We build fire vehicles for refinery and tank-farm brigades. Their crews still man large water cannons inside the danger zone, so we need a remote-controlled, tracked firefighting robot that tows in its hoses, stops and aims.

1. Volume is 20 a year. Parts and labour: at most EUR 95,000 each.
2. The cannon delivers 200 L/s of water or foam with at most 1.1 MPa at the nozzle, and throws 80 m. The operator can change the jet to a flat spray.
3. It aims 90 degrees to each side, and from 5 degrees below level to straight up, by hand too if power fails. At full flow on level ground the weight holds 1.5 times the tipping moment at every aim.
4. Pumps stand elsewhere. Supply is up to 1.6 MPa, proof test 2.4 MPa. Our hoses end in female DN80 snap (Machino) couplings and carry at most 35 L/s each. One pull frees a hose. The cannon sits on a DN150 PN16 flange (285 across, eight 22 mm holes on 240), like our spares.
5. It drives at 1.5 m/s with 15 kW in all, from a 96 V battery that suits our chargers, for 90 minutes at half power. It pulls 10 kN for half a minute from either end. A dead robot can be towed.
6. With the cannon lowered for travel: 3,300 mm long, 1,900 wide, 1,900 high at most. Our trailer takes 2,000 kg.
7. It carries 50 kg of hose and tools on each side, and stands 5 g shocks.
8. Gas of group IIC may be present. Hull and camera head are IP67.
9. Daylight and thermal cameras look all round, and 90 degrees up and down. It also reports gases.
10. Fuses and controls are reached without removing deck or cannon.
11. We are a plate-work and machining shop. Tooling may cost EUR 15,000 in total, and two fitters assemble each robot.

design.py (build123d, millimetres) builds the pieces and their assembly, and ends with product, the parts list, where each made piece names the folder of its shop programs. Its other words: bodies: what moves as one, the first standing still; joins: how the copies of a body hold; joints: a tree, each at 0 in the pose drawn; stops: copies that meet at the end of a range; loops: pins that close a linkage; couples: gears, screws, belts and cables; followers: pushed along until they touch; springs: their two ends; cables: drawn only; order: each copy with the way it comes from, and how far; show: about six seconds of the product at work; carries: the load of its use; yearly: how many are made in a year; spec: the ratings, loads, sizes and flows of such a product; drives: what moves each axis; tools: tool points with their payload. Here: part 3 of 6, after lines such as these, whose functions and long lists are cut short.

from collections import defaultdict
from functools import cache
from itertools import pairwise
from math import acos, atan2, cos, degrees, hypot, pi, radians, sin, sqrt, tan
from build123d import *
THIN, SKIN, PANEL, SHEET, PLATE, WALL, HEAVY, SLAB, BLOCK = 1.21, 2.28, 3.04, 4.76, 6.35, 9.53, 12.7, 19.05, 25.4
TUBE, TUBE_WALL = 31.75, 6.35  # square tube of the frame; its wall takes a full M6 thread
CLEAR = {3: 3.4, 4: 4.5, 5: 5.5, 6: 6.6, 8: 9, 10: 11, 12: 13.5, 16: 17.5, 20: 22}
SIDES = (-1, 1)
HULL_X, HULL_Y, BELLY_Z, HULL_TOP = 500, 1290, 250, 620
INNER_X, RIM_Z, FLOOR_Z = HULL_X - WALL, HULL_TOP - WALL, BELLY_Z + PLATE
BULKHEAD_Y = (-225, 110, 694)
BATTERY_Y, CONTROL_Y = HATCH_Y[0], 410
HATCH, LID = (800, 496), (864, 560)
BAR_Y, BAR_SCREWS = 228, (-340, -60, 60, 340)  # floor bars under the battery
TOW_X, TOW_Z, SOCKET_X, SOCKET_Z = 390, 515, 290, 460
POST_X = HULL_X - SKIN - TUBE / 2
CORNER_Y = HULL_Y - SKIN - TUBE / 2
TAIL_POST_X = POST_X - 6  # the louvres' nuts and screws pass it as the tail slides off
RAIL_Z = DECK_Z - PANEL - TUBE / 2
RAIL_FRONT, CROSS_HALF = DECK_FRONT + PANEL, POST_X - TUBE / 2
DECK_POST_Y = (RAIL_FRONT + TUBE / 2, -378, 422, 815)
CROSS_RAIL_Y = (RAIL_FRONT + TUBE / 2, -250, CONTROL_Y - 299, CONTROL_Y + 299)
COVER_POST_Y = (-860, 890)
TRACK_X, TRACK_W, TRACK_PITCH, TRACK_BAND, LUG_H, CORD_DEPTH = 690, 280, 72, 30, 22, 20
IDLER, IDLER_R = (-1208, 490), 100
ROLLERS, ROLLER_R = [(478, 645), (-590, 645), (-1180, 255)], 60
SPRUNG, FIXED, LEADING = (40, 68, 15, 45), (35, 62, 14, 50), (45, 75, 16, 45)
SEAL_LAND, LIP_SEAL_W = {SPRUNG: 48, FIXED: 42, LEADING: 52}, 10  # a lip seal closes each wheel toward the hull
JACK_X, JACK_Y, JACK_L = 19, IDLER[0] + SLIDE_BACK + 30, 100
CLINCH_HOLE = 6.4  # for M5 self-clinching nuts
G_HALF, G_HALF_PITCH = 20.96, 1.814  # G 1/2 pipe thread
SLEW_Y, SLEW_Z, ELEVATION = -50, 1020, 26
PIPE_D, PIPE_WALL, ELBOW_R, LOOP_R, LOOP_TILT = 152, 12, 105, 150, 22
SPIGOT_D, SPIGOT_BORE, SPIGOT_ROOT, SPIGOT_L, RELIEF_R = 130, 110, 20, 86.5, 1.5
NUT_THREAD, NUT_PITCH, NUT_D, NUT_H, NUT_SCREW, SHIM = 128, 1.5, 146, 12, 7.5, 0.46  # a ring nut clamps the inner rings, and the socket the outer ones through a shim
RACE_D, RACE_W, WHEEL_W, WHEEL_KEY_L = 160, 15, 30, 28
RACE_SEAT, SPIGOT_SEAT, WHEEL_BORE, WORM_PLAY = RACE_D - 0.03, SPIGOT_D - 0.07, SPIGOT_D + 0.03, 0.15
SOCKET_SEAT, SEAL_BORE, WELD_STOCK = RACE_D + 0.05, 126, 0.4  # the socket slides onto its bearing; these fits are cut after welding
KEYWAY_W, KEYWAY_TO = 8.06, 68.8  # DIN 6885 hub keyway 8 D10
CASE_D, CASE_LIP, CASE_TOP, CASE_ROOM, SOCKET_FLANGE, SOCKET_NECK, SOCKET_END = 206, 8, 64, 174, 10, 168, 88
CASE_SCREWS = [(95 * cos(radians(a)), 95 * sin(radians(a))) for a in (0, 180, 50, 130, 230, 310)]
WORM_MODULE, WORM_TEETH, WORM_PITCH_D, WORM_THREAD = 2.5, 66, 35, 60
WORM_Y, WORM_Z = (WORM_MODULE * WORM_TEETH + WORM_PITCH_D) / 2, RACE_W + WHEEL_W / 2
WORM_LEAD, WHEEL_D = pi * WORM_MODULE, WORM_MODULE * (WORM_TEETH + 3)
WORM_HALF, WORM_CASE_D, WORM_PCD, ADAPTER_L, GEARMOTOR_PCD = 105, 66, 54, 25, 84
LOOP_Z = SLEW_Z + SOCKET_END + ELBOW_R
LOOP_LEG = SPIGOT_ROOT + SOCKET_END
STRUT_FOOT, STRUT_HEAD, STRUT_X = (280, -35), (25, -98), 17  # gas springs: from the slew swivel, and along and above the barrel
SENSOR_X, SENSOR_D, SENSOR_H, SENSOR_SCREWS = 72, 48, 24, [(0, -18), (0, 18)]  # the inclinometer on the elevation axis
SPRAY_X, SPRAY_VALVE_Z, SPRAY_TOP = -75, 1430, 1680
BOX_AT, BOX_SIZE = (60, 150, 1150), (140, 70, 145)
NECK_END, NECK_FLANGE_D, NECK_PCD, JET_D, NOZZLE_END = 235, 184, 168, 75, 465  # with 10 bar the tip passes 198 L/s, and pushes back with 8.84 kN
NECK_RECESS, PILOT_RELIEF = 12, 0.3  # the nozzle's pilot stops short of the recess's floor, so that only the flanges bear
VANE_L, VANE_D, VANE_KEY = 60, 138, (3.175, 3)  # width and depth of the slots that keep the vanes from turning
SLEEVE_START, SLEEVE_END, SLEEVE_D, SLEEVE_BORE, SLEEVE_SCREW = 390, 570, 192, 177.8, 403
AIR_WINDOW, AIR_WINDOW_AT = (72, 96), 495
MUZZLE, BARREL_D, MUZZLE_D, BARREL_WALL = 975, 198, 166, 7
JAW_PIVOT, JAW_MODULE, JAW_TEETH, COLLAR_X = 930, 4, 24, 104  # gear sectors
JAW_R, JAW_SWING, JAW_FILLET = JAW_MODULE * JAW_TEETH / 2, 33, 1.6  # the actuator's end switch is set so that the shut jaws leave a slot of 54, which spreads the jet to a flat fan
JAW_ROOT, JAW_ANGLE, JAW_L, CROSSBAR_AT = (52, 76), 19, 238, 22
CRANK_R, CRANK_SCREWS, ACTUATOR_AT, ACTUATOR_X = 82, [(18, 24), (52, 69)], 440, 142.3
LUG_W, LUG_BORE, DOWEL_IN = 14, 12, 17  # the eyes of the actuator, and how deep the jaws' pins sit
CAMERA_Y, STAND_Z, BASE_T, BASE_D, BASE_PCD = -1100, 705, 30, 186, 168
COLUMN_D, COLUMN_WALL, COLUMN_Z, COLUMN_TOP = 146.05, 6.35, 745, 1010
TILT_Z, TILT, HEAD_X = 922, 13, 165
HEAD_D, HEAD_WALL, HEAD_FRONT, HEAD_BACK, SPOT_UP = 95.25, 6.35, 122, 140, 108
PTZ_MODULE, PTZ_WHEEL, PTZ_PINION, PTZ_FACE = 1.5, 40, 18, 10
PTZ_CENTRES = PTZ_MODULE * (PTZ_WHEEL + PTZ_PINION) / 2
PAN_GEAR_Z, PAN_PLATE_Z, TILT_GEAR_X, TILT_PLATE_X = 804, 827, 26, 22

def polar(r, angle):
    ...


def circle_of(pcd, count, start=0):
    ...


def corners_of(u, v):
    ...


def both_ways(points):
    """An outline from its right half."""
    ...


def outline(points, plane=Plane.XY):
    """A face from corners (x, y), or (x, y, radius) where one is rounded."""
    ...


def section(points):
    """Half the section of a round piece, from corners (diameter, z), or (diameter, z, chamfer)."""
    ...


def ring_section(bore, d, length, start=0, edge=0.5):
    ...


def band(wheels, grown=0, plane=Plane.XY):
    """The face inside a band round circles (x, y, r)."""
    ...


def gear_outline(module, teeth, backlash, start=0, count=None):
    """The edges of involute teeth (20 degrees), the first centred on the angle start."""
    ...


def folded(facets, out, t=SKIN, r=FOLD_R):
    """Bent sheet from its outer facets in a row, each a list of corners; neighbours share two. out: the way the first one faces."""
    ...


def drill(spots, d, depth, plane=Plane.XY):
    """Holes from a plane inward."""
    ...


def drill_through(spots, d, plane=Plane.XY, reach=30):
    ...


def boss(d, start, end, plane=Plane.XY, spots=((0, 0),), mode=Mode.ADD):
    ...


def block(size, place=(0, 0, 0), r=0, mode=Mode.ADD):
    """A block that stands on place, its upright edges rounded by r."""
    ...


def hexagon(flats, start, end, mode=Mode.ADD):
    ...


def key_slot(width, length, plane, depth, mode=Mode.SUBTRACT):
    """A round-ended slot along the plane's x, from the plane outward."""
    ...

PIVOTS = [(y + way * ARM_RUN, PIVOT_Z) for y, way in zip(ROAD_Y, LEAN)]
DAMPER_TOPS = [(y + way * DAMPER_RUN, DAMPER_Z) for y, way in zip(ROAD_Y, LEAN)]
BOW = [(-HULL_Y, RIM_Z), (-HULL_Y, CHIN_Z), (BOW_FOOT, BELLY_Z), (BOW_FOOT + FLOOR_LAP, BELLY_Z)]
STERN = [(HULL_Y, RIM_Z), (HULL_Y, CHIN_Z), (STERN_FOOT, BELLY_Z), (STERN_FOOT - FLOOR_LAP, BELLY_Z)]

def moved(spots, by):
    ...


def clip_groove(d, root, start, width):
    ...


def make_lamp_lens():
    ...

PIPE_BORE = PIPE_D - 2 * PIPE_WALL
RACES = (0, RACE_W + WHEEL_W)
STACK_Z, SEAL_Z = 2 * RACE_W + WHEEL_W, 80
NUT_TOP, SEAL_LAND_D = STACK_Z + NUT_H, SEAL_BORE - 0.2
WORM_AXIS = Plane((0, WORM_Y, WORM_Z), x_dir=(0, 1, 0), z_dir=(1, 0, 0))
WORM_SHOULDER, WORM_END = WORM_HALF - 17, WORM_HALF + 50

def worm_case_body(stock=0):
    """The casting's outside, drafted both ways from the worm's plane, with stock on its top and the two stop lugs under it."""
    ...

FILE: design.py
@cache
def make_worm_housing():
    with BuildPart() as p:
        worm_case_body()
        revolve(section([(0, -CASE_LIP), (150, -CASE_LIP), (150, 0), (RACE_SEAT, 0), (RACE_SEAT, RACE_W - 1), (CASE_ROOM, RACE_W - 1), (CASE_ROOM, CASE_TOP), (0, CASE_TOP)]), Axis.Z, mode=Mode.SUBTRACT)
        drill_through([(0, 0)], 42, WORM_AXIS, WORM_HALF)
        drill(CASE_SCREWS, 8, 22, Plane.XY.offset(CASE_TOP))
        for end in (WORM_AXIS, -WORM_AXIS):
            drill(circle_of(WORM_PCD, 4, 45), 5, 15, end.offset(WORM_HALF))
    return p.part


SOCKET_MOUTH, SOCKET_PILOT, SOCKET_SHOULDER, SEAL_START = RACES[1] + 4, CASE_ROOM - 0.1, STACK_Z + SHIM, NUT_TOP + 1


def socket_blank(stock=0):
    flange, seat, pilot, bore = CASE_TOP + SOCKET_FLANGE, SOCKET_SEAT - 2 * stock, SOCKET_PILOT + 2 * stock, SEAL_BORE - 2 * stock
    revolve(section([(seat, SOCKET_MOUTH, 0.5 + stock), (pilot, SOCKET_MOUTH, 1 + stock), (pilot, CASE_TOP), (CASE_D - 2, CASE_TOP, 0.5), (CASE_D - 2, flange, 1), (SOCKET_NECK, flange), (SOCKET_NECK, flange + 6),
                     (PIPE_D, SOCKET_END), (bore, SOCKET_END), (bore, SEAL_START, 1.5 + stock), (NUT_D + 2, SEAL_START, 1), (NUT_D + 2, SOCKET_SHOULDER), (seat, SOCKET_SHOULDER)]), Axis.Z)


@cache
def make_swivel_socket():
    with BuildPart() as p:
        socket_blank()
        drill_through(CASE_SCREWS, CLEAR[8], Plane.XY.offset(CASE_TOP + SOCKET_FLANGE), 12)
    return p.part


def wheel_gap(w):
    """The tooth gap on +y that the worm's thread rolls out in the plane w above the wheel's middle; u runs from the worm's axis toward the wheel's."""
    pitch, slope, flanks = WORM_MODULE * WORM_TEETH / 2, tan(radians(20)), []
    deep, high = sqrt((WORM_PITCH_D / 2 + 1.4 * WORM_MODULE) ** 2 - w * w), WORM_Y - WHEEL_D / 2 - 0.5
    for way in SIDES:
        flank = lambda u: way * (WORM_LEAD / 4 + WORM_PLAY / 2 + (WORM_PITCH_D / 2 - hypot(u, w)) * slope) - WORM_MODULE / 2 * atan2(w, u)
        contact = lambda u: (WORM_PITCH_D / 2 - u) * 0.02 / (flank(u + 0.01) - flank(u - 0.01))
        flanks.append([Vector(contact(u), WORM_Y - u, WHEEL_W / 2 + w).rotate(Axis.Z, degrees((contact(u) - flank(u)) / pitch)) for u in (deep, (deep + high) / 2, high)][::-way])
    left, right = flanks
    return Wire([Edge.make_three_point_arc(*left), Edge.make_line(left[-1], right[0]), Edge.make_three_point_arc(*right), Edge.make_line(right[-1], left[0])])


@cache
def make_worm_wheel():
    # throated, so that the flanks touch along a line: 275 MPa at rated torque, 390 at peak
    with BuildPart() as p:
        revolve(section([(WHEEL_BORE, 0), (143, 0), (143, 2), (WHEEL_D, 2), (WHEEL_D, WHEEL_W - 2), (143, WHEEL_W - 2), (143, WHEEL_W), (WHEEL_BORE, WHEEL_W)]), Axis.Z)
        with Locations((0, 0, WHEEL_W / 2)):
            Torus(WORM_Y, WORM_PITCH_D / 2 - WORM_MODULE, mode=Mode.SUBTRACT)
        with PolarLocations(0, WORM_TEETH):
            add(Solid.make_loft([wheel_gap(w) for w in (-14, -7, 0, 7, 14)]), mode=Mode.SUBTRACT, clean=False)
        block((KEYWAY_TO, KEYWAY_W, WHEEL_W), (KEYWAY_TO / 2, 0, 0), mode=Mode.SUBTRACT)
    return p.part


def worm_blank():
    tip, root = WORM_PITCH_D + 2 * WORM_MODULE, 26
    half = [(tip, WORM_THREAD / 2), (root, WORM_THREAD / 2), (root, WORM_SHOULDER, 0.5), (20, WORM_SHOULDER), (20, WORM_HALF - 4, 0.5), (14, WORM_HALF - 4), (14, WORM_END, 0.5), (0, WORM_END)]
    revolve(section([*half, *((c[0], -c[1], *c[2:]) for c in half[::-1])]), Axis.Z)


WORM_ROOT, WORM_GAP = WORM_PITCH_D - 2.5 * WORM_MODULE, WORM_LEAD / 2 - 2.5 * WORM_MODULE * tan(radians(20))


@cache
def make_worm():
    depth = 2.25 * WORM_MODULE + 0.5
    wide = WORM_GAP / 2 + depth * tan(radians(20))
    gap = section([(WORM_ROOT, -WORM_GAP / 2), (WORM_ROOT + 2 * depth, -wide), (WORM_ROOT + 2 * depth, wide), (WORM_ROOT, WORM_GAP / 2)])
    turn = Solid.sweep(gap, Wire([Edge.make_helix(WORM_LEAD, WORM_LEAD, WORM_PITCH_D / 2)]), is_frenet=True)
    with BuildPart() as p:
        worm_blank()
        for k in range(-5, 5):
            add(Pos(Z=k * WORM_LEAD) * turn, mode=Mode.SUBTRACT, clean=False)
        for start in (-WORM_END, WORM_END - 26):  # flats for the gearmotor and the handwheel
            block((4, 14, 26), (7, 0, start), mode=Mode.SUBTRACT)
        boss(6, -WORM_END, 16 - WORM_END, mode=Mode.SUBTRACT)
    return p.part


def flat_bore(d, flat, start, end):
    """A bore with one flat, toward +x."""
    extrude(Face(Wire([Edge.make_three_point_arc((flat, (w := sqrt(d * d / 4 - flat * flat)), start), (-d / 2, 0, start), (flat, -w, start)), Edge.make_line((flat, -w, start), (flat, w, start))])),
            end - start, dir=(0, 0, 1), mode=Mode.SUBTRACT)


@cache
def make_worm_cap():
    with BuildPart() as p:
        revolve(section([(14.5, 0), (34, 0), (34, -4.9), (41.9, -4.9, 0.5), (41.9, 0), (WORM_CASE_D, 0), (WORM_CASE_D, 8, 1), (14.5, 8, 0.5)]), Axis.Z)
        drill_through(circle_of(WORM_PCD, 4, 45), CLEAR[5])
    return p.part


@cache
def make_motor_adapter():
    with BuildPart() as p:
        revolve(section([(34, -4.9), (41.9, -4.9, 0.5), (41.9, 0), (96, 0, 3), (96, ADAPTER_L, 1), (40, ADAPTER_L, 0.5), (40, ADAPTER_L - 4), (34, ADAPTER_L - 4)]), Axis.Z)
        drill_through(circle_of(WORM_PCD, 4, 45), CLEAR[5])
        drill(circle_of(WORM_PCD, 4, 45), 10, 6, Plane.XY.offset(ADAPTER_L))
        drill(circle_of(GEARMOTOR_PCD, 4), 5, 14, Plane.XY.offset(ADAPTER_L))
    return p.part


@cache
def make_axis_gearmotor():
    with BuildPart() as p:
        revolve(section([(26.1, -3), (39.95, -3), (39.95, 0), (96, 0), (96, 7, 1), (66, 7), (66, 80), (68, 80), (68, 185), (74, 185), (74, 228, 5), (0, 228), (0, 40), (26.1, 40)]), Axis.Z)
        boss(18, 0, 54, Plane((0, 0, 205), z_dir=(-1, 0, 0)))
        drill_through(circle_of(GEARMOTOR_PCD, 4, 45), CLEAR[5], reach=8)
    return p.part


@cache
def make_gearmotor_output():
    with BuildPart() as p:
        boss(26, 0, 39.9)
        flat_bore(14.05, 5.03, 0, 25.2)
    return p.part


@cache
def make_handwheel():
    with BuildPart() as p:
        with Locations((0, 0, 22)):
            Torus(56, 6.5)
        boss(28, 0, 26)
        for angle in (90, 210, 330):
            boss(10, 0, 56, Plane((0, 0, 20), z_dir=(*polar(1, angle), 0)))
        flat_bore(14.05, 5.03, 0, 26)
    return p.part


def roller_row(d):
    return [(d, 0, 0.5), (d, RACE_W / 2 - 4), (d + 8, RACE_W / 2), (d, RACE_W / 2 + 4), (d, RACE_W, 0.5)]


@cache
def make_swivel_inner_ring():
    # the row of rollers is drawn as a rib
    with BuildPart() as p:
        revolve(section([(SPIGOT_D, 0, 0.5), *roller_row(144), (SPIGOT_D, RACE_W, 0.5)]), Axis.Z)
    return p.part

@cache
def make_swivel_outer_ring():
    with BuildPart() as p:
        revolve(section([(RACE_D, 0, 0.5), *roller_row(144.04), (RACE_D, RACE_W, 0.5)]), Axis.Z)
    return p.part


# ---------------------------------------------------------------- bends, gas springs, spray and junction box

def pipe_bend(radius, angle, d, leg=0, past=0, mode=Mode.ADD):
    """A round bend about z that starts on +x, with a straight leg before it; past lengthens both ends."""
    revolve(Face(Wire.make_circle(d / 2, Plane((radius, 0, 0), x_dir=(1, 0, 0), z_dir=(0, 1, 0)))), Axis.Z, angle, mode=mode)
    for turn, way, length in ((0, -90, leg + past), (angle, angle + 90, past)):
        if length:
            boss(d, 0, length, Plane((*polar(radius, turn), 0), x_dir=(*polar(1, turn), 0), z_dir=(*polar(1, way), 0)), mode=mode)


def elbow(stem_at):
    """A quarter bend, and the hole for a stem that lies so far beside the axis of its first end."""
    pipe_bend(ELBOW_R, 90, PIPE_D)
    pipe_bend(ELBOW_R, 90, PIPE_BORE, mode=Mode.SUBTRACT)
    boss(25, ELBOW_R, 2 * ELBOW_R, Plane((ELBOW_R + stem_at, 0, 0), x_dir=(0, 0, 1), z_dir=(0, 1, 0)), mode=Mode.SUBTRACT)


@cache
def make_barrel_elbow():
    with BuildPart() as p:
        elbow(0)
    return p.part


@cache
def make_sensor_stem():
    with BuildPart() as p:
        revolve(section([(0, 30), (24.8, 30, 0.5), (24.8, SENSOR_X - 10), (SENSOR_D, SENSOR_X - 10, 0.5), (SENSOR_D, SENSOR_X, 0.5), (0, SENSOR_X)]), Axis.Z)
        drill(SENSOR_SCREWS, 4, 10, Plane.XY.offset(SENSOR_X))
    return p.part


@cache
def make_elevation_sensor():
    with BuildPart() as p:
        revolve(section([(0, 0), (SENSOR_D, 0), (SENSOR_D, SENSOR_H, 1.5), (0, SENSOR_H)]), Axis.Z)
        boss(14, 0, 42, Plane((0, 0, SENSOR_H / 2), z_dir=(-1, 0, 0)))
        drill_through(SENSOR_SCREWS, CLEAR[4])
        drill(SENSOR_SCREWS, 8, SENSOR_H - 12, Plane.XY.offset(SENSOR_H))
    return p.part


STEM_Z = LOOP_Z + 62


@cache
def make_riser_elbow():
    with BuildPart() as p:
        elbow(SPRAY_X)
    return p.part


GATE_PAD = (26, 12)  # the flat where the gate is milled off


@cache
def make_loop_bend():
    with BuildPart() as p:
        pipe_bend(LOOP_R, 180, PIPE_D, LOOP_LEG)
        block((GATE_PAD[0], 4, GATE_PAD[1]), (0, LOOP_R + PIPE_D / 2 - 2, -GATE_PAD[1] / 2))
        pipe_bend(LOOP_R, 180, PIPE_BORE, LOOP_LEG, mode=Mode.SUBTRACT)
    return p.part


SPRAY_VALVE_H, STEM_L = 70, SPRAY_VALVE_Z - STEM_Z


def pipe_end(z, way):
    """A G 1/2 end that reaches 14 from the shoulder at z."""
    return [(18, z), (18, z + 3 * way), (G_HALF, z + 3 * way), (G_HALF, z + 14 * way, 1), (12.7, z + 14 * way)]


@cache
def make_spray_stem():
    with BuildPart() as p:
        revolve(section([(12.7, 0), (24.8, 0, 0.5), (24.8, 40), (36, 46), (36, STEM_L, 1), *pipe_end(STEM_L, 1)]), Axis.Z)
    return p.part


@cache
def make_spray_tube():
    with BuildPart() as p:
        revolve(section([*pipe_end(0, -1)[::-1], (36, 0, 1), (36, 72, 1), *pipe_end(72, 1)]), Axis.Z)
    return p.part


@cache
def make_spray_valve():
    with BuildPart() as p:
        block((48, 46, SPRAY_VALVE_H), r=8)
        boss(18, 0, 60, Plane.YZ, [(0, 36)])
        drill_through([(0, 0)], 12, reach=SPRAY_VALVE_H)
        for start in (0, SPRAY_VALVE_H - 16):
            boss(G_HALF, start, start + 16, mode=Mode.SUBTRACT)
    return p.part


@cache
def make_valve_coil():
    with BuildPart() as p:
        boss(50, 60, 108, Plane.YZ, [(0, 36)])
        block((28, 28, 30), (84, 0, -12), 4)
    return p.part


@cache
def make_spray_head():
    high = SPRAY_TOP - SPRAY_VALVE_Z - SPRAY_VALVE_H - 72
    with BuildPart() as p:
        revolve(section([(G_HALF, 0), (28, 0), (28, 40), (38, 46), (38, high - 22), (30, high - 20), (30, high - 16), (44, high - 12), (44, high, 2), (0, high), (0, high - 14), (12, high - 14), (12, 16), (G_HALF, 16)]), Axis.Z)
        for plane in (Plane.XZ, Plane.YZ):
            drill_through([(0, high - 18)], 3, plane)
    return p.part


FLANGE_Z = CASE_TOP + SOCKET_FLANGE


@cache
def make_strut_foot():
    with BuildPart() as p:
        extrude(outline(both_ways([(76, 56, 6), (76, 95, 10), (25, 140, 10)])), WALL)
        drill_through([(0, 0)], SOCKET_NECK + 2)
        drill_through(CASE_SCREWS[2:4], CLEAR[8])
    return p.part


@cache
def make_strut_fin():
    foot, (y, z) = FLANGE_Z + WALL, STRUT_FOOT
    with BuildPart() as p:
        extrude(outline([(94, foot), (144, foot), (160, 45, 20), (y + 2, z - 26, 12), (y + 28, z + 4, 12), (172, foot + 30, 30), (94, foot + 30, 8)]), WALL / 2, both=True)
        drill_through([STRUT_FOOT], 10)
    return p.part


@cache
def make_strut_lug():
    (s, h), under = STRUT_HEAD, -PIPE_D / 2
    with BuildPart() as p:
        extrude(outline([(s - 16, h + 15, 12), (s - 16, h - 17, 12), (110, h - 17, 30), (200, under - 10), (200, under), (120, under), (112, under - 6)]), WALL / 2, both=True)
        drill_through([STRUT_HEAD], 10)
    return p.part


EYE_END = STRUT_X + 11.2


@cache
def make_eye_pin():
    half = [(10.03, WALL / 2), (9.95, WALL / 2 + 1), *clip_groove(9.95, 8, EYE_END, 1.1), (9.95, EYE_END + 4, 0.5), (0, EYE_END + 4)]
    with BuildPart() as p:
        revolve(section([*half, *((c[0], -c[1], *c[2:]) for c in half[::-1])]), Axis.Z)
    return p.part


STRUT_TUBE, STRUT_ROD = 215, 210  # the eyes lie 239 to 378 apart


@cache
def make_gas_spring_tube():
    with BuildPart() as p:
        revolve(section([(0, 7), (14, 7), (22, 14), (22, STRUT_TUBE, 2), (10.1, STRUT_TUBE), (10.1, 14), (0, 14)]), Axis.Z)
        boss(20, -11, 11, Plane.YZ)
        drill_through([(0, 0)], 10.05, Plane.YZ)
    return p.part


@cache
def make_gas_spring_rod():
    with BuildPart() as p:
        boss(10, -STRUT_ROD, -7)
        boss(20, -11, 11, Plane.YZ)
        drill_through([(0, 0)], 10.05, Plane.YZ)
    return p.part


BOX_BACK = BOX_AT[1] - SLEW_Y - BOX_SIZE[1] / 2
BOX_SCREWS = moved(corners_of(55, BOX_SIZE[2] / 2 - 14), (BOX_AT[0], BOX_AT[2] - SLEW_Z))


@cache
def make_box_foot():
    with BuildPart() as p:
        extrude(outline([(-76, 56, 6), (76, 56, 6), (BOX_AT[0] + 62, BOX_BACK - SHEET), (BOX_AT[0] - 62, BOX_BACK - SHEET), (-76, 95, 10)]), SHEET)
        drill_through([(0, 0)], SOCKET_NECK + 2)
        drill_through(CASE_SCREWS[2:4], CLEAR[8])
    return p.part


@cache
def make_box_plate():
    with BuildPart() as p:
        block((BOX_SIZE[0], BOX_SIZE[2], SHEET), (BOX_AT[0], BOX_AT[2] - SLEW_Z, 0), 6)
        drill_through(BOX_SCREWS, 5)
    return p.part


@cache
def make_junction_box():
    width, depth, high = BOX_SIZE
    with BuildPart() as p:
        block((width, high, depth - 10), r=10)
        block((width + 4, high + 4, 10), (0, 0, depth - 10), 12)
        for y in (-40, 0, 40):
            boss(22, -width / 2 - 22, width / 2 + 22, Plane.YZ, [(y, 30)])
        drill_through(corners_of(55, high / 2 - 14), CLEAR[5], reach=depth)
        drill(corners_of(55, high / 2 - 14), 11, depth - 7, Plane.XY.offset(depth))
    return p.part


# ---------------------------------------------------------------- barrel: z runs along it from the elevation axis, y is its upper side

@cache
def make_outlet_neck():
    with BuildPart() as p:
        revolve(section([(PIPE_BORE, ELBOW_R), (PIPE_D, ELBOW_R), (PIPE_D, NECK_END - 14, 2), (NECK_FLANGE_D, NECK_END - 14, 1), (NECK_FLANGE_D, NECK_END, 0.5), (150, NECK_END, 1), (150, NECK_END - NECK_RECESS),
                         (PIPE_BORE, NECK_END - NECK_RECESS)]), Axis.Z)
        drill_through(circle_of(NECK_PCD, 8, 22.5), 6, Plane.XY.offset(NECK_END), 15)
    return p.part


VANE_Z = NECK_END - NECK_RECESS + PILOT_RELIEF


@cache
def make_nozzle():
    seat = SLEEVE_BORE - 0.3
    with BuildPart() as p:
        revolve(section([(VANE_D, VANE_Z, 0.5), (149.9, VANE_Z, 1), *clip_groove(149.9, 145.2, VANE_Z + 5, 3.9), (149.9, NECK_END), (NECK_FLANGE_D, NECK_END, 0.5), (NECK_FLANGE_D, NECK_END + 12, 1), (PIPE_D, NECK_END + 12),
                         (PIPE_D, SLEEVE_START - 8), (NECK_FLANGE_D, SLEEVE_START - 8, 0.5), (NECK_FLANGE_D, SLEEVE_START), (seat, SLEEVE_START), (seat, SLEEVE_START + 28, 1), (110, SLEEVE_START + 28), (JET_D + 10, NOZZLE_END, 1),
                         (JET_D, NOZZLE_END), (JET_D, VANE_Z + 122), (VANE_D - 8, VANE_Z + VANE_L), (VANE_D, VANE_Z + VANE_L)]), Axis.Z)
        drill_through(circle_of(NECK_PCD, 8, 22.5), CLEAR[6], Plane.XY.offset(NECK_END + 6), 7)
        block((PIPE_D, *VANE_KEY), (0, 0, VANE_Z), mode=Mode.SUBTRACT)
        for plane in sleeve_screws(seat):
            drill([(0, 0)], 6, 14, plane)
    return p.part


def sleeve_screws(d):
    return [Plane((*polar(d / 2, a), SLEEVE_SCREW), z_dir=(*polar(1, a), 0)) for a in range(0, 360, 90)]


@cache
def make_flow_vane():
    with BuildPart() as p:
        block((VANE_D - 0.5, VANE_L - 0.4, SKIN), (0, 0, -SKIN / 2))
        block((SKIN + 0.2, VANE_L, SKIN), (0, VANE_L / 2, -SKIN / 2), mode=Mode.SUBTRACT)
    return p.part


@cache
def make_keyed_vane():
    ear = VANE_KEY[1] - 0.4
    with BuildPart() as p:
        add(make_flow_vane())
        block((149, ear, SKIN), (0, 0.2 + (ear - VANE_L) / 2, -SKIN / 2))
    return p.part


@cache
def make_air_sleeve():
    with BuildPart() as p:
        revolve(section([(SLEEVE_BORE, SLEEVE_START, 1), (SLEEVE_D, SLEEVE_START, 2), (SLEEVE_D, SLEEVE_END - 16), (202, SLEEVE_END - 12), (202, SLEEVE_END, 1), (SLEEVE_BORE, SLEEVE_END)]), Axis.Z)
        for angle in range(45, 360, 90):
            wall = Plane((*polar(70, angle), AIR_WINDOW_AT), x_dir=(*polar(1, angle + 90), 0), z_dir=(*polar(1, angle), 0))
            extrude(outline([(*c, 7) for c in both_ways([(AIR_WINDOW[0] / 2, s * AIR_WINDOW[1] / 2) for s in SIDES])], wall), 40, mode=Mode.SUBTRACT)
        for plane in sleeve_screws(SLEEVE_D):
            drill([(0, 0)], CLEAR[6], 10, plane)
        boss(25, 80, 100, Plane.YZ, [(0, ACTUATOR_AT)], Mode.SUBTRACT)
    return p.part


@cache
def make_barrel():
    with BuildPart() as p:
        revolve(section([(BARREL_D - 2 * BARREL_WALL, SLEEVE_END), (BARREL_D, SLEEVE_END), (MUZZLE_D, MUZZLE), (MUZZLE_D - 2 * BARREL_WALL, MUZZLE)]), Axis.Z)
    return p.part


DOWEL_SCREWS = corners_of(COLLAR_X - 8, JAW_R)


@cache
def make_muzzle_collar():
    bore = MUZZLE_D + (BARREL_D - MUZZLE_D) * (MUZZLE - JAW_PIVOT + BLOCK / 2) / (MUZZLE - SLEEVE_END) + 0.15
    with BuildPart() as p:
        with BuildSketch(Plane.XY.offset(-BLOCK / 2)) as plan:
            Circle(94)
            Rectangle(2 * COLLAR_X, 2 * JAW_R + 30)
            fillet(plan.vertices(), 8)
            Circle(bore / 2, mode=Mode.SUBTRACT)
        extrude(amount=BLOCK)
        for wall in (Plane.YZ, -Plane.YZ):
            drill([(s * JAW_R, 0) for s in SIDES], 11.97, DOWEL_IN, wall.offset(COLLAR_X))
        drill(DOWEL_SCREWS, 5, BLOCK / 2, Plane.XY.offset(BLOCK / 2))
    return p.part


# A jaw's pieces lie about its pivot: x toward the tip, y away from the jet.
JAW_PLANE = Plane((*JAW_ROOT, 0), x_dir=(*polar(1, JAW_ANGLE), 0))
ARM_TIP = JAW_PLANE.from_local_coords((CROSSBAR_AT, SLAB / 2))


JAW_SECTORS = (-120, 7), (-120 + 180 / JAW_TEETH, 7)  # first tooth and count


def jaw_sector(first, count):
    teeth = Wire(gear_outline(JAW_MODULE, JAW_TEETH, 0.3, first, count))
    sector, ends = Face(Wire([*teeth.edges(), Edge.make_line(teeth @ 1, (0, 0)), Edge.make_line((0, 0), teeth @ 0)])), (teeth @ 0, teeth @ 1)
    roots = [v for v in sector.vertices() if abs(hypot(v.X, v.Y) - JAW_R + 1.25 * JAW_MODULE) < 0.01 and all((Vector(v) - end).length > 0.01 for end in ends)]
    return sector.fillet_2d(JAW_FILLET, roots)


def jaw_arm(sector):
    """A gear sector, whose milled and hardened teeth bear 200 MPa at the root and 1080 on the flank when the jaws shut on the jet, and the leg out to the crossbar."""
    extrude(sector, HEAVY / 2, both=True)
    extrude(band([(0, 0, 24), (ARM_TIP.X, ARM_TIP.Y, 18)]), HEAVY / 2, both=True)
    drill_through([(0, 0)], 12.2)


@cache
def make_jaw_arm():
    with BuildPart() as p:
        jaw_arm(jaw_sector(*JAW_SECTORS[0]))
    return p.part


@cache
def make_jaw_drive_arm():
    with BuildPart() as p:
        jaw_arm(jaw_sector(*JAW_SECTORS[1]))
        drill_through(CRANK_SCREWS, 12)
    return p.part


@cache
def make_jaw_crossbar():
    with BuildPart() as p:
        block((BLOCK, SLAB, 2 * COLLAR_X + 1), (0, 0, -COLLAR_X - 0.5))
    return p.part


@cache
def make_jaw():
    """x toward the tip, z across; the middle facet lies in y = 0 and the wings turn in toward the jet."""
    root, tip, droop = 58, 72, tan(radians(5))
    wing = lambda s: [(x, -droop * (w - root - (tip - root) * x / (JAW_L - 24)), s * w) for x, w in ((0, root), (0, 96), (95, 102), (JAW_L, 132), (JAW_L, 96), (JAW_L - 24, tip))]
    with BuildPart() as p:
        add(folded([wing(-1), [(0, 0, -root), (JAW_L - 24, 0, -tip), (JAW_L - 24, 0, tip), (0, 0, root)], wing(1)], (0, 1, 0), SHEET, 8))
    return p.part


@cache
def make_jaw_cheek():
    with BuildPart() as p:
        extrude(outline([(0, 0), (0, -5), (70, -22, 120), (170, -5), (170, 0)]), SHEET / 2, both=True)
    return p.part


@cache
def make_jaw_crank():
    with BuildPart() as p:
        extrude(band([(0, -CRANK_R, 14), (*CRANK_SCREWS[1], 15), (*CRANK_SCREWS[0], 20)]), HEAVY / 2, both=True)
        drill_through(CRANK_SCREWS, 12.2)  # close holes: the screws, of class 12.9, carry the torque in shear
        drill_through([(0, -CRANK_R)], LUG_BORE)
    return p.part


CRANK_WASHER = 2.5  # two on each screw lift the crank clear of the upper jaw's arm
CRANK_X = COLLAR_X + 0.5 + HEAVY + 2 * CRANK_WASHER
POST_ROOT, LUG_FACE = SLEEVE_D / 2 - 7, ACTUATOR_X - LUG_W / 2 - 0.2


def lug_pin(head, seat_end):
    """A pin that its head and an E-clip keep in, and that carries one of the actuator's eyes; z is the robot's x."""
    clip, seat, journal = ACTUATOR_X + LUG_W / 2 + 0.2, LUG_BORE + 0.035, LUG_BORE - 0.05
    revolve(section([(0, head - 1.5), (16, head - 1.5, 0.3), (16, head), (seat, head), (seat, seat_end - 1), (journal, seat_end), *clip_groove(journal, 8, clip, 1.05), (journal, clip + 4.5, 0.5), (0, clip + 4.5)]), Axis.Z)


@cache
def make_crank_pin():
    with BuildPart() as p:
        lug_pin(CRANK_X, CRANK_X + HEAVY)
    return p.part


@cache
def make_post_pin():
    with BuildPart() as p:
        lug_pin(POST_ROOT, LUG_FACE)
    return p.part


@cache
def make_actuator_post():
    with BuildPart() as p:
        revolve(section([(LUG_BORE, POST_ROOT), (24.8, POST_ROOT, 0.5), (24.8, SLEEVE_D / 2), (44, SLEEVE_D / 2), (44, SLEEVE_D / 2 + 6), (32, SLEEVE_D / 2 + 16), (32, LUG_FACE, 2), (LUG_BORE, LUG_FACE)]), Axis.Z)
    return p.part


ACTUATOR_L = hypot(JAW_PIVOT - ACTUATOR_AT, CRANK_R - JAW_R)


@cache
def make_jaw_actuator():
    with BuildPart() as p:
        boss(24, -LUG_W / 2, LUG_W / 2, Plane.YZ)
        boss(LUG_W - 1, 0, 20)
        extrude(band([(0, 0, 24), (0, -52, 29)], plane=Plane.XY.offset(18)), 40)
        boss(54, 58, 165, spots=[(0, -52)])
        boss(38, 58, 405)
        boss(16, 0, 46, Plane.YZ, [(-52, 140)])
        drill([(0, 0)], 20.1, 200, Plane.XY.offset(405))
        drill_through([(0, 0)], LUG_BORE + 0.05, Plane.YZ, LUG_W)
    return p.part


@cache
def make_actuator_rod():
    with BuildPart() as p:
        boss(20, 260, ACTUATOR_L - 26)
        boss(LUG_W - 1, ACTUATOR_L - 26, ACTUATOR_L - 6)
        boss(24, -LUG_W / 2, LUG_W / 2, Plane.YZ, [(0, ACTUATOR_L)])
        drill_through([(0, ACTUATOR_L)], LUG_BORE + 0.05, Plane.YZ)
    return p.part

# ---------------------------------------------------------------- camera head

BASE_TOP = STAND_Z + BASE_T
COLUMN_BORE, HEAD_BORE = COLUMN_D - 2 * COLUMN_WALL, HEAD_D - 2 * HEAD_WALL
# A plug's seat, the relief that takes its O-ring past the screw holes, the cord; and from the tube's end: screws, relief, O-ring and plug
COLUMN_PLUG, HEAD_PLUG = (135, 136.5, 3, 9, 12.5, 19, 27), (84, 85, 2, 7, 10.5, 16, 21)
COLUMN_SCREW, COLUMN_SEAL, HEAD_SCREW, HEAD_SEAL, PLUG_L = COLUMN_PLUG[3], COLUMN_PLUG[5], HEAD_PLUG[3], *HEAD_PLUG[5:]
FOOT_TOP, PAN_SEAL_Z, PAN_BEARINGS = COLUMN_Z + COLUMN_PLUG[-1], BASE_TOP + 3, (749, 785)  # two 6007 bearings above a lip seal
PAN_TOP = PAN_BEARINGS[1] + FIXED[2]
PAN_PILLARS = [polar(52, a) for a in (25, 155)]
# The slip ring stands on the pan motor's plate, over the spindle: its case and flange; its rotor's diameter and the length that hangs out; the rotor's pin, its reach and its drop
SLIP_D, SLIP_H, SLIP_FLANGE, SLIP_SCREWS = 22, 26, 4, [(-21, 0), (21, 0)]
SLIP_ROTOR, SLIP_TAIL, SLIP_PIN = 12, 16, (3, 10.5, 9)
NOTCH_W, NOTCH_L = 4, 7  # in the spindle's end; it holds the rotor by its pin and leaves it free to float
PTZ_DRIVER, PTZ_DRIVER_H, PTZ_DRIVER_SCREWS = (0, -44), 70, [(-28, 0), (28, 0)]
SLEEVE_IN, SLEEVE_OUT, TILT_SHAFT_HALF = 58, 92, HEAD_X - HEAD_BORE / 2
TILT_BORE = 25.1  # the sleeve closes by 0.04 as it is pressed in, which leaves 0.06 on the shaft
HEAD_SCREW_X, WINDOW_T = HEAD_X - 61, 5
TILT_STEP_X, FLAT_AT, FLAT_W = 110, 11.5, 7.938  # where the tilt shaft steps down to 20, and the flats for the set screws
TILT_FLATS = (-HEAD_SCREW_X, TILT_GEAR_X + PTZ_FACE + 5, HEAD_SCREW_X)
CAMERA_SCREWS, WIPER_AT, WIPER_PARK, WIPER_SWEEP = [(-31, 0), (31, 0)], polar(33, 105), 215, 120
# O-rings, each squeezed by 20 % and lying inboard of the screws beside it: cord, groove width and places
SMALL_CORD, GROOVE = 2, {4: 5, 3: 3.9, 2: 2.6}
SLEEVE_SEAL_X, BOSS_SEAL_X = SLEEVE_OUT - 10, TILT_STEP_X + 7.5


def seal_groove(d, bore, cord, z, way=1):
    """A groove about z, in a diameter that runs in that bore."""
    return clip_groove(d, bore - 1.6 * cord, z - GROOVE[cord] / 2, GROOVE[cord])[::way]


def plug_rim(plug, end=0, way=-1):
    """The corners of a plug, from its inner end to its shoulder, which lies at end."""
    bore, relief, cord, _, land, seal, length = plug
    return [(bore - 0.2, end + way * length, 1), *seal_groove(bore - 0.2, bore, cord, end + way * seal, -way), (bore - 0.2, end + way * land), (relief - 0.2, end + way * land), (relief - 0.2, end)]


def plugged_tube(plug, raw, d, start, end):
    """A tube with a seat bored in each end."""
    bore, relief, _, _, land, _, length = plug
    seat = lambda z, way: [(raw, z + way * (length + 1)), (bore, z + way * (length + 1)), (bore, z + way * (land + 2.5)), (relief, z + way * (land + 0.5)), (relief, z, 0.5), (d, z, 0.5)]
    revolve(section([*seat(start, 1), *seat(end, -1)[::-1]]), Axis.Z)


@cache
def make_camera_stand():
    with BuildPart() as p:
        revolve(ring_section(152.4, 190.5, STAND_Z - HULL_TOP), Axis.Z)
        drill(circle_of(BASE_PCD, 4, 45), 6, 16, Plane.XY.offset(STAND_Z - HULL_TOP))
    return p.part


@cache
def make_camera_base():
    with BuildPart() as p:
        revolve(section([(140, 0), (BASE_D, 0, 0.5), (BASE_D, BASE_T, 2), (FIXED[0], BASE_T, 0.5), (FIXED[0], 14, 0.5), (140, 14)]), Axis.Z)
        drill_through(circle_of(BASE_PCD, 4, 45), CLEAR[6])
        drill(circle_of(BASE_PCD, 4, 45), 11, 12, Plane.XY.offset(BASE_T))
    return p.part


@cache
def make_pan_spindle():
    seat, land = FIXED[0] - 0.02, SEAL_LAND[FIXED]
    low, clip, gear = (z - BASE_TOP for z in (PAN_BEARINGS[0], PAN_TOP, PAN_GEAR_Z))
    top = gear + PTZ_FACE + 10
    with BuildPart() as p:
        revolve(section([(14, -16, 0.5), (FIXED[0] - 0.1, -16, 0.5), (FIXED[0] - 0.1, 0), (land, 0), (land, low, 1), (seat, low), *clip_groove(seat, 33, clip, 1.6),
                         (seat, gear, 0.5), (24.98, gear), (24.98, top, 0.5), (14, top, 0.5)]), Axis.Z)
        block((4, 14, 10), (FLAT_AT + 2, 0, top - 10), mode=Mode.SUBTRACT)
        key_slot(NOTCH_W, 2 * NOTCH_L, Plane((0, 0, top), x_dir=(0, 0, 1), z_dir=(0, 1, 0)), land / 2)
    return p.part


def plug_screws(d, z):
    return [Plane((*polar(d / 2, a), z), z_dir=(*polar(1, a), 0)) for a in (90, 210, 330)]


@cache
def make_column_foot():
    low, bore, (lower, upper) = BASE_TOP + 2, FIXED[1] - 0.03, (PAN_BEARINGS[0] + FIXED[2], PAN_BEARINGS[1])  # the outer rings turn with it, so their seats are tight
    with BuildPart() as p:
        revolve(section([(bore, low, 0.5), (COLUMN_D, low, 0.5), (COLUMN_D, COLUMN_Z), *plug_rim(COLUMN_PLUG, COLUMN_Z, 1)[::-1], (72, FOOT_TOP), (72, PAN_TOP, 0.5),
                         (bore, PAN_TOP, 0.5), (bore, upper), (55, upper), (55, lower), (bore, lower)]), Axis.Z)
        drill(PAN_PILLARS + moved(PTZ_DRIVER_SCREWS, PTZ_DRIVER), 4, 16, Plane.XY.offset(FOOT_TOP))
        for plane in plug_screws(COLUMN_PLUG[1] - 0.2, COLUMN_Z + COLUMN_SCREW):
            drill([(0, 0)], 4, 10, plane)
    return p.part


@cache
def make_camera_column():
    with BuildPart() as p:
        plugged_tube(COLUMN_PLUG, COLUMN_BORE, COLUMN_D, COLUMN_Z, COLUMN_TOP)
        drill_through([(0, TILT_Z)], 32, Plane.YZ, COLUMN_D)
        for plane in plug_screws(COLUMN_D, COLUMN_Z + COLUMN_SCREW) + plug_screws(COLUMN_D, COLUMN_TOP - COLUMN_SCREW):
            drill([(0, 0)], CLEAR[4], 9, plane)
    return p.part


@cache
def make_column_cap():
    with BuildPart() as p:
        revolve(section([(0, 0), (108, 0), (108, -COLUMN_PLUG[-1]), *plug_rim(COLUMN_PLUG), (COLUMN_D, 0), (COLUMN_D, 12, 2), (0, 12)]), Axis.Z)
        for plane in plug_screws(COLUMN_PLUG[1] - 0.2, -COLUMN_SCREW):
            drill([(0, 0)], 4, 10, plane)
    return p.part


def spur_gear(teeth, start, bore, hub, screw):
    """Teeth from z = 0, and a hub above them with a set screw toward +x."""
    extrude(Face(Wire(gear_outline(PTZ_MODULE, teeth, 0.15, start))), PTZ_FACE)
    boss(hub, PTZ_FACE, PTZ_FACE + 10)
    revolve(section([(0, 0), (bore + 1, 0), (bore, 0.5), (bore, PTZ_FACE + 9.5), (bore + 1, PTZ_FACE + 10), (0, PTZ_FACE + 10)]), Axis.Z, mode=Mode.SUBTRACT)
    boss(screw, 0, hub, Plane.YZ, [(0, PTZ_FACE + 5)], Mode.SUBTRACT)


@cache
def make_camera_gear():
    with BuildPart() as p:
        spur_gear(PTZ_WHEEL, 0, 25.03, 40, 5)
    return p.part


@cache
def make_camera_pinion():
    with BuildPart() as p:
        spur_gear(PTZ_PINION, 0, 6.03, 18, 4)
    return p.part


def gearmotor_holes():
    drill_through([(0, 0)], 12.4)
    drill_through([(s * 14, 0) for s in SIDES], CLEAR[3])


@cache
def make_pan_motor_plate():
    axis = (0, -PTZ_CENTRES)
    pillars = moved(PAN_PILLARS, axis)
    with BuildPart() as p:
        extrude(band([(*pillars[0], 8), (0, 0, 19), (*pillars[1], 8), (*axis, 19)]), PANEL)
        gearmotor_holes()
        drill_through(pillars, CLEAR[4])
        drill_through([axis], SLIP_D + 0.4)
        drill_through(moved(SLIP_SCREWS, axis), 3)
    return p.part


@cache
def make_slip_ring_case():
    with BuildPart() as p:
        revolve(section([(0, -2.5), (SLIP_D, -2.5, 0.5), (SLIP_D, SLIP_H, 1), (0, SLIP_H)]), Axis.Z)
        for spot in SLIP_SCREWS:
            extrude(band([(*spot, 5), (0, 0, SLIP_D / 2 + 2)]), SLIP_FLANGE)
        drill([(0, 0)], SLIP_ROTOR + 0.1, SLIP_H, Plane.XY.offset(SLIP_H - 4))
        drill_through(SLIP_SCREWS, CLEAR[3])
    return p.part


@cache
def make_slip_ring_rotor():
    d, reach, below = SLIP_PIN
    with BuildPart() as p:
        revolve(section([(0, -SLIP_TAIL), (SLIP_ROTOR, -SLIP_TAIL, 0.5), (SLIP_ROTOR, SLIP_H - 4.1), (0, SLIP_H - 4.1)]), Axis.Z)
        boss(d, 0, reach, Plane((0, 0, -below), z_dir=(0, 1, 0)))
    return p.part


@cache
def make_motor_pillar():
    with BuildPart() as p:
        revolve(ring_section(CLEAR[4], 9.525, PAN_PLATE_Z - FOOT_TOP, edge=0.3), Axis.Z)
    return p.part


@cache
def make_tilt_motor_plate():
    with BuildPart() as p:
        extrude(outline(both_ways([(22, -21, 8), (22, COLUMN_TOP - TILT_Z - PTZ_CENTRES)])), PANEL)
        gearmotor_holes()
    return p.part


@cache
def make_camera_gearmotor():
    with BuildPart() as p:
        revolve(section([(6.1, 3), (12, 3), (12, 0), (37, 0), (37, -26), (34, -26), (34, -66, 2), (0, -66), (0, -10), (6.1, -10)]), Axis.Z)
        drill([(s * 14, 0) for s in SIDES], 3, 7)
    return p.part


@cache
def make_camera_motor_shaft():
    with BuildPart() as p:
        boss(6, -9.9, 27)
        block((1, 6, 18), (3, 0, 9), mode=Mode.SUBTRACT)
    return p.part


@cache
def make_camera_driver():
    with BuildPart() as p:
        block((66, 14, 3), r=3)
        block((44, 14, PTZ_DRIVER_H), r=3)
        drill_through(PTZ_DRIVER_SCREWS, CLEAR[4])
    return p.part


@cache
def make_tilt_sleeve():
    with BuildPart() as p:
        revolve(section([(TILT_BORE, SLEEVE_IN, 1.5), (32.05, SLEEVE_IN, 1), (32.05, COLUMN_D / 2), (44, COLUMN_D / 2), (44, SLEEVE_OUT, 1), (TILT_BORE, SLEEVE_OUT, 0.5)]), Axis.Z)
    return p.part


@cache
def make_tilt_shaft():
    half = [*seal_groove(25, TILT_BORE, SMALL_CORD, SLEEVE_SEAL_X), (25, TILT_STEP_X, 0.5), (20, TILT_STEP_X), *seal_groove(20, 20.05, SMALL_CORD, BOSS_SEAL_X), (20, TILT_SHAFT_HALF, 0.5), (12.7, TILT_SHAFT_HALF, 1)]
    with BuildPart() as p:
        revolve(section([*half, *((c[0], -c[1], *c[2:]) for c in half[::-1])]), Axis.Z)
        drill([(0, 0)], 11, 12.5, Plane.XZ.offset(12.5))
        for x in TILT_FLATS:  # in one plane, so that both heads look the same way
            block((14, 4, FLAT_W), (0, FLAT_AT + 2, x - FLAT_W / 2), mode=Mode.SUBTRACT)
    return p.part


@cache
def make_shaft_grommet():
    with BuildPart() as p:
        revolve(section([(8, 0), (11.2, 0, 0.5), (11.2, 6.5), (15, 6.5), (15, 8.5), (8, 8.5, 0.5)]), Axis.Z)
    return p.part


@cache
def make_head_boss():
    start, step = SLEEVE_OUT + 0.3 - HEAD_X, TILT_STEP_X - HEAD_X
    with BuildPart() as p:
        revolve(section([(25.03, start, 0.5), (40, start, 1), (40, -HEAD_D / 2), (31.8, -HEAD_D / 2), (31.8, -HEAD_BORE / 2, 0.5), (20.05, -HEAD_BORE / 2), (20.05, step, 1), (25.03, step)]), Axis.Z)
        boss(6, 0, 20, Plane.YZ, [(0, HEAD_SCREW_X - HEAD_X)], Mode.SUBTRACT)
    return p.part


def head_tube(way):
    """z points ahead and y up; the boss enters from the column's side."""
    plugged_tube(HEAD_PLUG, HEAD_BORE, HEAD_D, -HEAD_BACK, HEAD_FRONT)
    boss(32, 0, HEAD_D, Plane((0, 0, 0), z_dir=(way, 0, 0)), mode=Mode.SUBTRACT)
    boss(10, 0, HEAD_D, Plane((0, 0, 20), z_dir=(0, 1, 0)), mode=Mode.SUBTRACT)
    for plane in plug_screws(HEAD_D, HEAD_FRONT - HEAD_SCREW) + plug_screws(HEAD_D, HEAD_SCREW - HEAD_BACK):
        drill([(0, 0)], CLEAR[4], 9, plane)


@cache
def make_day_head_tube():
    with BuildPart() as p:
        head_tube(1)
    return p.part


@cache
def make_thermal_head_tube():
    with BuildPart() as p:
        head_tube(-1)
    return p.part


def head_plug(inside):
    revolve(section([*inside, *plug_rim(HEAD_PLUG), (HEAD_D, 0), (HEAD_D, 8, 1.5)]), Axis.Z)
    for plane in plug_screws(HEAD_PLUG[1] - 0.2, -HEAD_SCREW):
        drill([(0, 0)], 4, 10, plane)


def bezel(window_seat):
    """The window is cemented in; behind it the camera sits on a pilot, and two screws keep it upright."""
    head_plug([*window_seat, (52, -1), (52, -14, 0.5), (73, -14), (73, -PLUG_L)])
    drill(CAMERA_SCREWS, 3, 8, -Plane.XY.offset(-14))


@cache
def make_day_bezel():
    with BuildPart() as p:
        bezel([(46.2, 8), (46.2, 8 - WINDOW_T), (42, 8 - WINDOW_T), (42, -1)])  # the glass lies flush, for the wiper
        drill([WIPER_AT], 6, 22, Plane.XY.offset(8))
    return p.part


@cache
def make_thermal_bezel():
    with BuildPart() as p:
        bezel([(28, 8, 1), (28, WINDOW_T - 1), (46.2, WINDOW_T - 1), (46.2, -1)])
    return p.part


@cache
def make_head_back():
    with BuildPart() as p:
        head_plug([(0, 8), (0, 0), (56, 0), (56, -PLUG_L)])
    return p.part


@cache
def make_day_window():
    with BuildPart() as p:
        boss(46, 8 - WINDOW_T, 8)
    return p.part


@cache
def make_thermal_window():
    with BuildPart() as p:
        boss(46, -1, WINDOW_T - 1)
    return p.part


def camera_module(lens, length):
    revolve(section([(0, -17), (56, -17), (56, -14), (51.9, -14), (51.9, -6, 0.5), (lens, -6), (lens - 4, -10), (0, -9)]), Axis.Z)
    extrude(band([(*spot, 5) for spot in CAMERA_SCREWS], plane=Plane.XY.offset(-17)), 3)
    block((44, 44, length - 17), (0, 0, -length), 8)
    drill_through(CAMERA_SCREWS, CLEAR[3])


@cache
def make_day_camera():
    with BuildPart() as p:
        camera_module(40, 86)
    return p.part


@cache
def make_thermal_camera():
    with BuildPart() as p:
        camera_module(28, 64)
    return p.part


@cache
def make_wiper_motor():
    # it screws into the bezel from behind by its sealed bush
    with BuildPart() as p:
        revolve(section([(3.05, 8), (6, 8, 0.5), (6, -PLUG_L), (12, -PLUG_L), (12, -62, 1), (0, -62), (0, -30), (3.05, -30)]), Axis.Z)
    return p.part


@cache
def make_wiper_spindle():
    with BuildPart() as p:
        boss(3, -29.9, 16)
        block((1, 3, 7), (1.5, 0, 9), mode=Mode.SUBTRACT)
    return p.part


@cache
def make_wiper():
    with BuildPart() as p:
        boss(10, 9, 16)
        block((50, 4, 3), (27, 0, 11), 1.5)
        flat_bore(2.98, 1, 9, 16)
    return p.part


@cache
def make_wiper_blade():
    with BuildPart() as p:
        extrude(outline(both_ways([(0.3, 7.9), (1.2, 11)]), Plane.YZ.offset(10)), 41)
    return p.part


@cache
def make_spot_lamp():
    """It stands on its hollow M10 x 1 stem, which points to -y; a lock nut keeps it aimed."""
    with BuildPart() as p:
        revolve(section([(0, -32), (56, -32, 3), (56, 30), (64, 30), (64, 48, 2), (52, 48), (50.2, 42), (0, 42)]), Axis.Z)
        boss(16, 20, SPOT_UP - HEAD_D / 2 - 7, Plane.XZ)
        boss(10, 20, SPOT_UP - HEAD_D / 2 + 7, Plane.XZ)
        boss(6, 20, SPOT_UP, Plane.XZ, mode=Mode.SUBTRACT)
    return p.part


@cache
def make_spot_lens():
    with BuildPart() as p:
        add(make_lamp_lens())
    return p.part


# ---------------------------------------------------------------- standard parts

def shank(d, length):
    revolve(section([(0, 0), (0, -length), (d, -length, min(0.6, d / 8)), (d, 0)]), Axis.Z)


@cache
def cap_screw(d, length):
    head, key = {3: (5.5, 2.5), 4: (7, 3), 5: (8.5, 4), 6: (10, 5), 8: (13, 6), 10: (16, 8), 12: (18, 10), 16: (24, 14)}[d]
    with BuildPart() as p:
        shank(d, length)
        revolve(section([(0, 0), (head, 0), (head, d, d / 10), (0, d)]), Axis.Z)
        hexagon(key, 0.45 * d, d, Mode.SUBTRACT)
    return p.part


@cache
def button_screw(d, length):
    head, high, key = {4: (7.6, 2.2, 2.5), 5: (9.5, 2.75, 3), 6: (10.5, 3.3, 4), 10: (17.5, 5.5, 6)}[d]
    with BuildPart() as p:
        shank(d, length)
        revolve(section([(0, 0), (head, 0), (head, 0.15 * high), (0.85 * head, 0.55 * high), (1.25 * key, high), (0, high)]), Axis.Z)
        hexagon(key, 0.4 * high, high, Mode.SUBTRACT)
    return p.part


FLATS = {5: 8, 6: 10, 10: 16, 12: 18, 16: 24, 20: 30}


@cache
def hex_bolt(d, length):
    with BuildPart() as p:
        shank(d, length)
        hexagon(FLATS[d], 0, {10: 6.4, 12: 7.5, 16: 10, 20: 12.5}[d])
    return p.part


@cache
def set_screw(d, length):
    with BuildPart() as p:
        shank(d, length)
        hexagon(d / 2, -2.3, 0, Mode.SUBTRACT)
    return p.part


@cache
def nut(d, high):
    with BuildPart() as p:
        hexagon(FLATS[d], 0, high)
        drill_through([(0, 0)], d)
    return p.part


@cache
def lock_nut(d, high, collar):
    with BuildPart() as p:
        add(nut(d, high))
        revolve(section([(d, high), (FLATS[d] - 0.6, high), (0.8 * FLATS[d], collar), (d, collar)]), Axis.Z)
    return p.part


@cache
def clinch_nut(d, outside, high):
    with BuildPart() as p:
        revolve(section([(d, -0.9), (CLINCH_HOLE, -0.9), (CLINCH_HOLE, 0), (outside, 0), (outside, high), (d, high)]), Axis.Z)
    return p.part


@cache
def o_ring(bore, cord):
    with BuildPart() as p:
        Torus((bore + cord) / 2, cord / 2)
    return p.part


@cache
def ring(bore, d, high):
    with BuildPart() as p:
        boss(d, 0, high)
        drill_through([(0, 0)], bore)
    return p.part


@cache
def circlip(groove, d, high, gap):
    with BuildPart() as p:
        add(ring(groove, d, high))
        block((gap, d, high), (0, d / 2, 0), mode=Mode.SUBTRACT)
    return p.part


@cache
def dowel(d, length):
    with BuildPart() as p:
        revolve(section([(0, 0), (d, 0, d / 10), (d, length, d / 10), (0, length)]), Axis.Z)
    return p.part


# ---------------------------------------------------------------- where each copy lies, what moves, and the order of assembly

X, Y, Z = Vector(1, 0, 0), Vector(0, 1, 0), Vector(0, 0, 1)
FLIP = Rot(X=180)
HAND = {-1: "right", 1: "left"}
TOW_RINGS = ((-TOW_X, -1), (TOW_X, -1), (0, 1))

places, bodies, joins, joints, stops, loops, couples, followers, springs, drives = defaultdict(list), {"hull": []}, [], [], [], [], [], [], [], []


def at(origin, z=Z, x=None):
    return Plane(origin, x_dir=x, z_dir=z).location


def axis_of(frame, way=Z):
    return (frame * Pos(way)).position - frame.position


def numbers(v):
    return [round(c, 4) for c in v]


def put(piece, place, body="hull"):
    places[piece].append(place.location if isinstance(place, Plane) else place)
    bodies.setdefault(body, []).append(name := f"{piece}-{len(places[piece])}")
    return name


def move(copies, way=Z, travel=100):
    return {"put": [copies] if isinstance(copies, str) else list(copies), "from": numbers(way), "travel": travel}


def route(copies, *path):
    return {"put": [copies] if isinstance(copies, str) else list(copies), "path": [numbers(v) for v in path]}


def aside(name, steps, way=Z, travel=100):
    """A group that is built on the bench and then brought in."""
    return [{"group": name, "steps": steps}, move("@" + name, way, travel)]


def fit(piece, frame, body="hull", travel=60):
    """One copy that comes in along its own z."""
    return move(put(piece, frame, body), axis_of(frame), travel)


def screws(piece, frame, spots, body="hull", travel=45):
    return move([put(piece, frame * Pos(*spot), body) for spot in spots], axis_of(frame), travel)


def tucked(piece, frame, spots, body, travel):
    """Screws under an overhang: each comes in from the side, then along its axis."""
    return [route(put(piece, frame * Pos(*spot), body), axis_of(frame) * travel, axis_of(frame, Vector(spot).normalized()) * 120) for spot in spots]


def weld(first, *others):
    joins.extend([first, other, "weld"] for other in others)


def joint(name, on, moves, point, axis, kind="hinge", **more):
    joints.append({"name": name, "type": kind, "on": on, "moves": moves, "at": numbers(point), "axis": numbers(axis), **more})


def bearing(name, frame, inner, outer):
    return [put(f"{name} inner ring", frame, inner), put(f"{name} outer ring", frame, outer)]


def flank(s, x, thickness):
    """For a plate drawn in (y, z) that lies outward from x on side s."""
    return Plane.YZ.offset(x if s > 0 else -x - thickness).location


def outward(s, x, spot):
    return at((s * x, *spot), s * X, s * Y)


def through_panel(pieces, frame, thickness, nut_piece):
    """A bought fitting that goes through a panel from outside, and its nut."""
    return [move([put(name, frame * shift) for name, shift in pieces], axis_of(frame), 80), fit(nut_piece, frame * Pos(Z=-thickness) * FLIP, travel=70)]


def axle_weldment(piece, s, plate, spot):
    axle = put(piece, outward(s, TRACK_X, spot))
    weld(plate, axle)
    return [move(plate), move(axle, s * X, 40)]


def hull_steps():
    floor = put("Hull floor", Pos(0, (BOW[3][0] + STERN[3][0]) / 2, BELLY_Z))
    ends = [put("Bow plate", Pos()), put("Stern plate", Pos())]
    walls = [put("Hull side", flank(s, INNER_X, WALL)) for s in SIDES]
    bulkheads = [put("Bulkhead", Plane.XZ.offset(-y - PLATE)) for y in BULKHEAD_Y]
    bars = [put("Floor bar", at((-HATCH[0] / 2, BATTERY_Y + s * BAR_Y, FLOOR_Z + TUBE / 2), X, Z)) for s in SIDES]
    top, seat, stand = put("Hull top", Pos(Z=RIM_Z)), put("Monitor seat", Pos(0, SLEW_Y, HULL_TOP)), put("Camera stand", Pos(0, CAMERA_Y, HULL_TOP))
    weld(floor, *ends, *walls, *bulkheads, *bars)
    pads = [put("Tow pad", at((x, s * (HULL_Y - PLATE), TOW_Z), -s * Y, s * X)) for x, s in TOW_RINGS]
    weld(top, *walls, *ends, *bulkheads, *pads, seat, stand)
    joins.extend([pad, ends[s > 0], "weld"] for pad, (_, s) in zip(pads, TOW_RINGS))
    ribs = [[put("Wall rib", at((s * INNER_X, (pivot[0] + stud[0]) / 2, 0), s * Y, -s * X)) for pivot, stud in zip(PIVOTS, DAMPER_TOPS)] for s in SIDES]
    steps = [move(floor), move(ends), move(pads), *(move(w, s * X) for s, w in zip(SIDES, walls)), move(ribs[0] + ribs[1], Z, 400), move(bars), move(bulkheads, Z, 400), move(top), move([seat, stand])]
    cross = [put("Cross rail", at((-CROSS_HALF, y, RAIL_Z), X, -Y)) for y in CROSS_RAIL_Y[:2]]
    for s, wall, wall_ribs in zip(SIDES, walls, ribs):
        post = lambda piece, y, way, x=POST_X: put(piece, at((s * x, y, HULL_TOP), Z, way))
        deck_posts = [post("Deck post", y, s * X) for y in DECK_POST_Y]
        cover_posts = [post("Nose post", -CORNER_Y, -Y), post("Cover post", CORNER_Y, Y, TAIL_POST_X), *(post("Nose post", y, s * X) for y in COVER_POST_Y)]
        rail = put("Side rail", at((s * POST_X, RAIL_FRONT, RAIL_Z), Y, Z))
        pins = [put(piece, outward(s, HULL_X, spot)) for piece, spots in (("Pivot pin", PIVOTS), ("Damper stud", DAMPER_TOPS)) for spot in spots]
        jack = put("Jack block", outward(s, HULL_X, (JACK_Y, IDLER[1])))
        weld(wall, *ends, *bulkheads, *pins, jack)
        joins.extend([rib, plate, "weld"] for rib in wall_ribs for plate in (wall, floor, top))
        weld(top, *deck_posts, *cover_posts)
        weld(rail, *deck_posts, *cross)
        steps += [move(deck_posts + cover_posts), move(rail), move([*pins, jack], s * X, 30)]
        for k, (spot, turn) in enumerate(zip(ROLLERS, (0, 0, 153))):
            bracket = put("Roller bracket", outward(s, HULL_X, spot) * Rot(Z=s * turn))
            weld(wall, bracket)
            steps += aside(f"{HAND[s]} roller bracket {k + 1}", axle_weldment("Roller axle", s, bracket, spot), s * X, 30)
    return steps + [move(cross)]
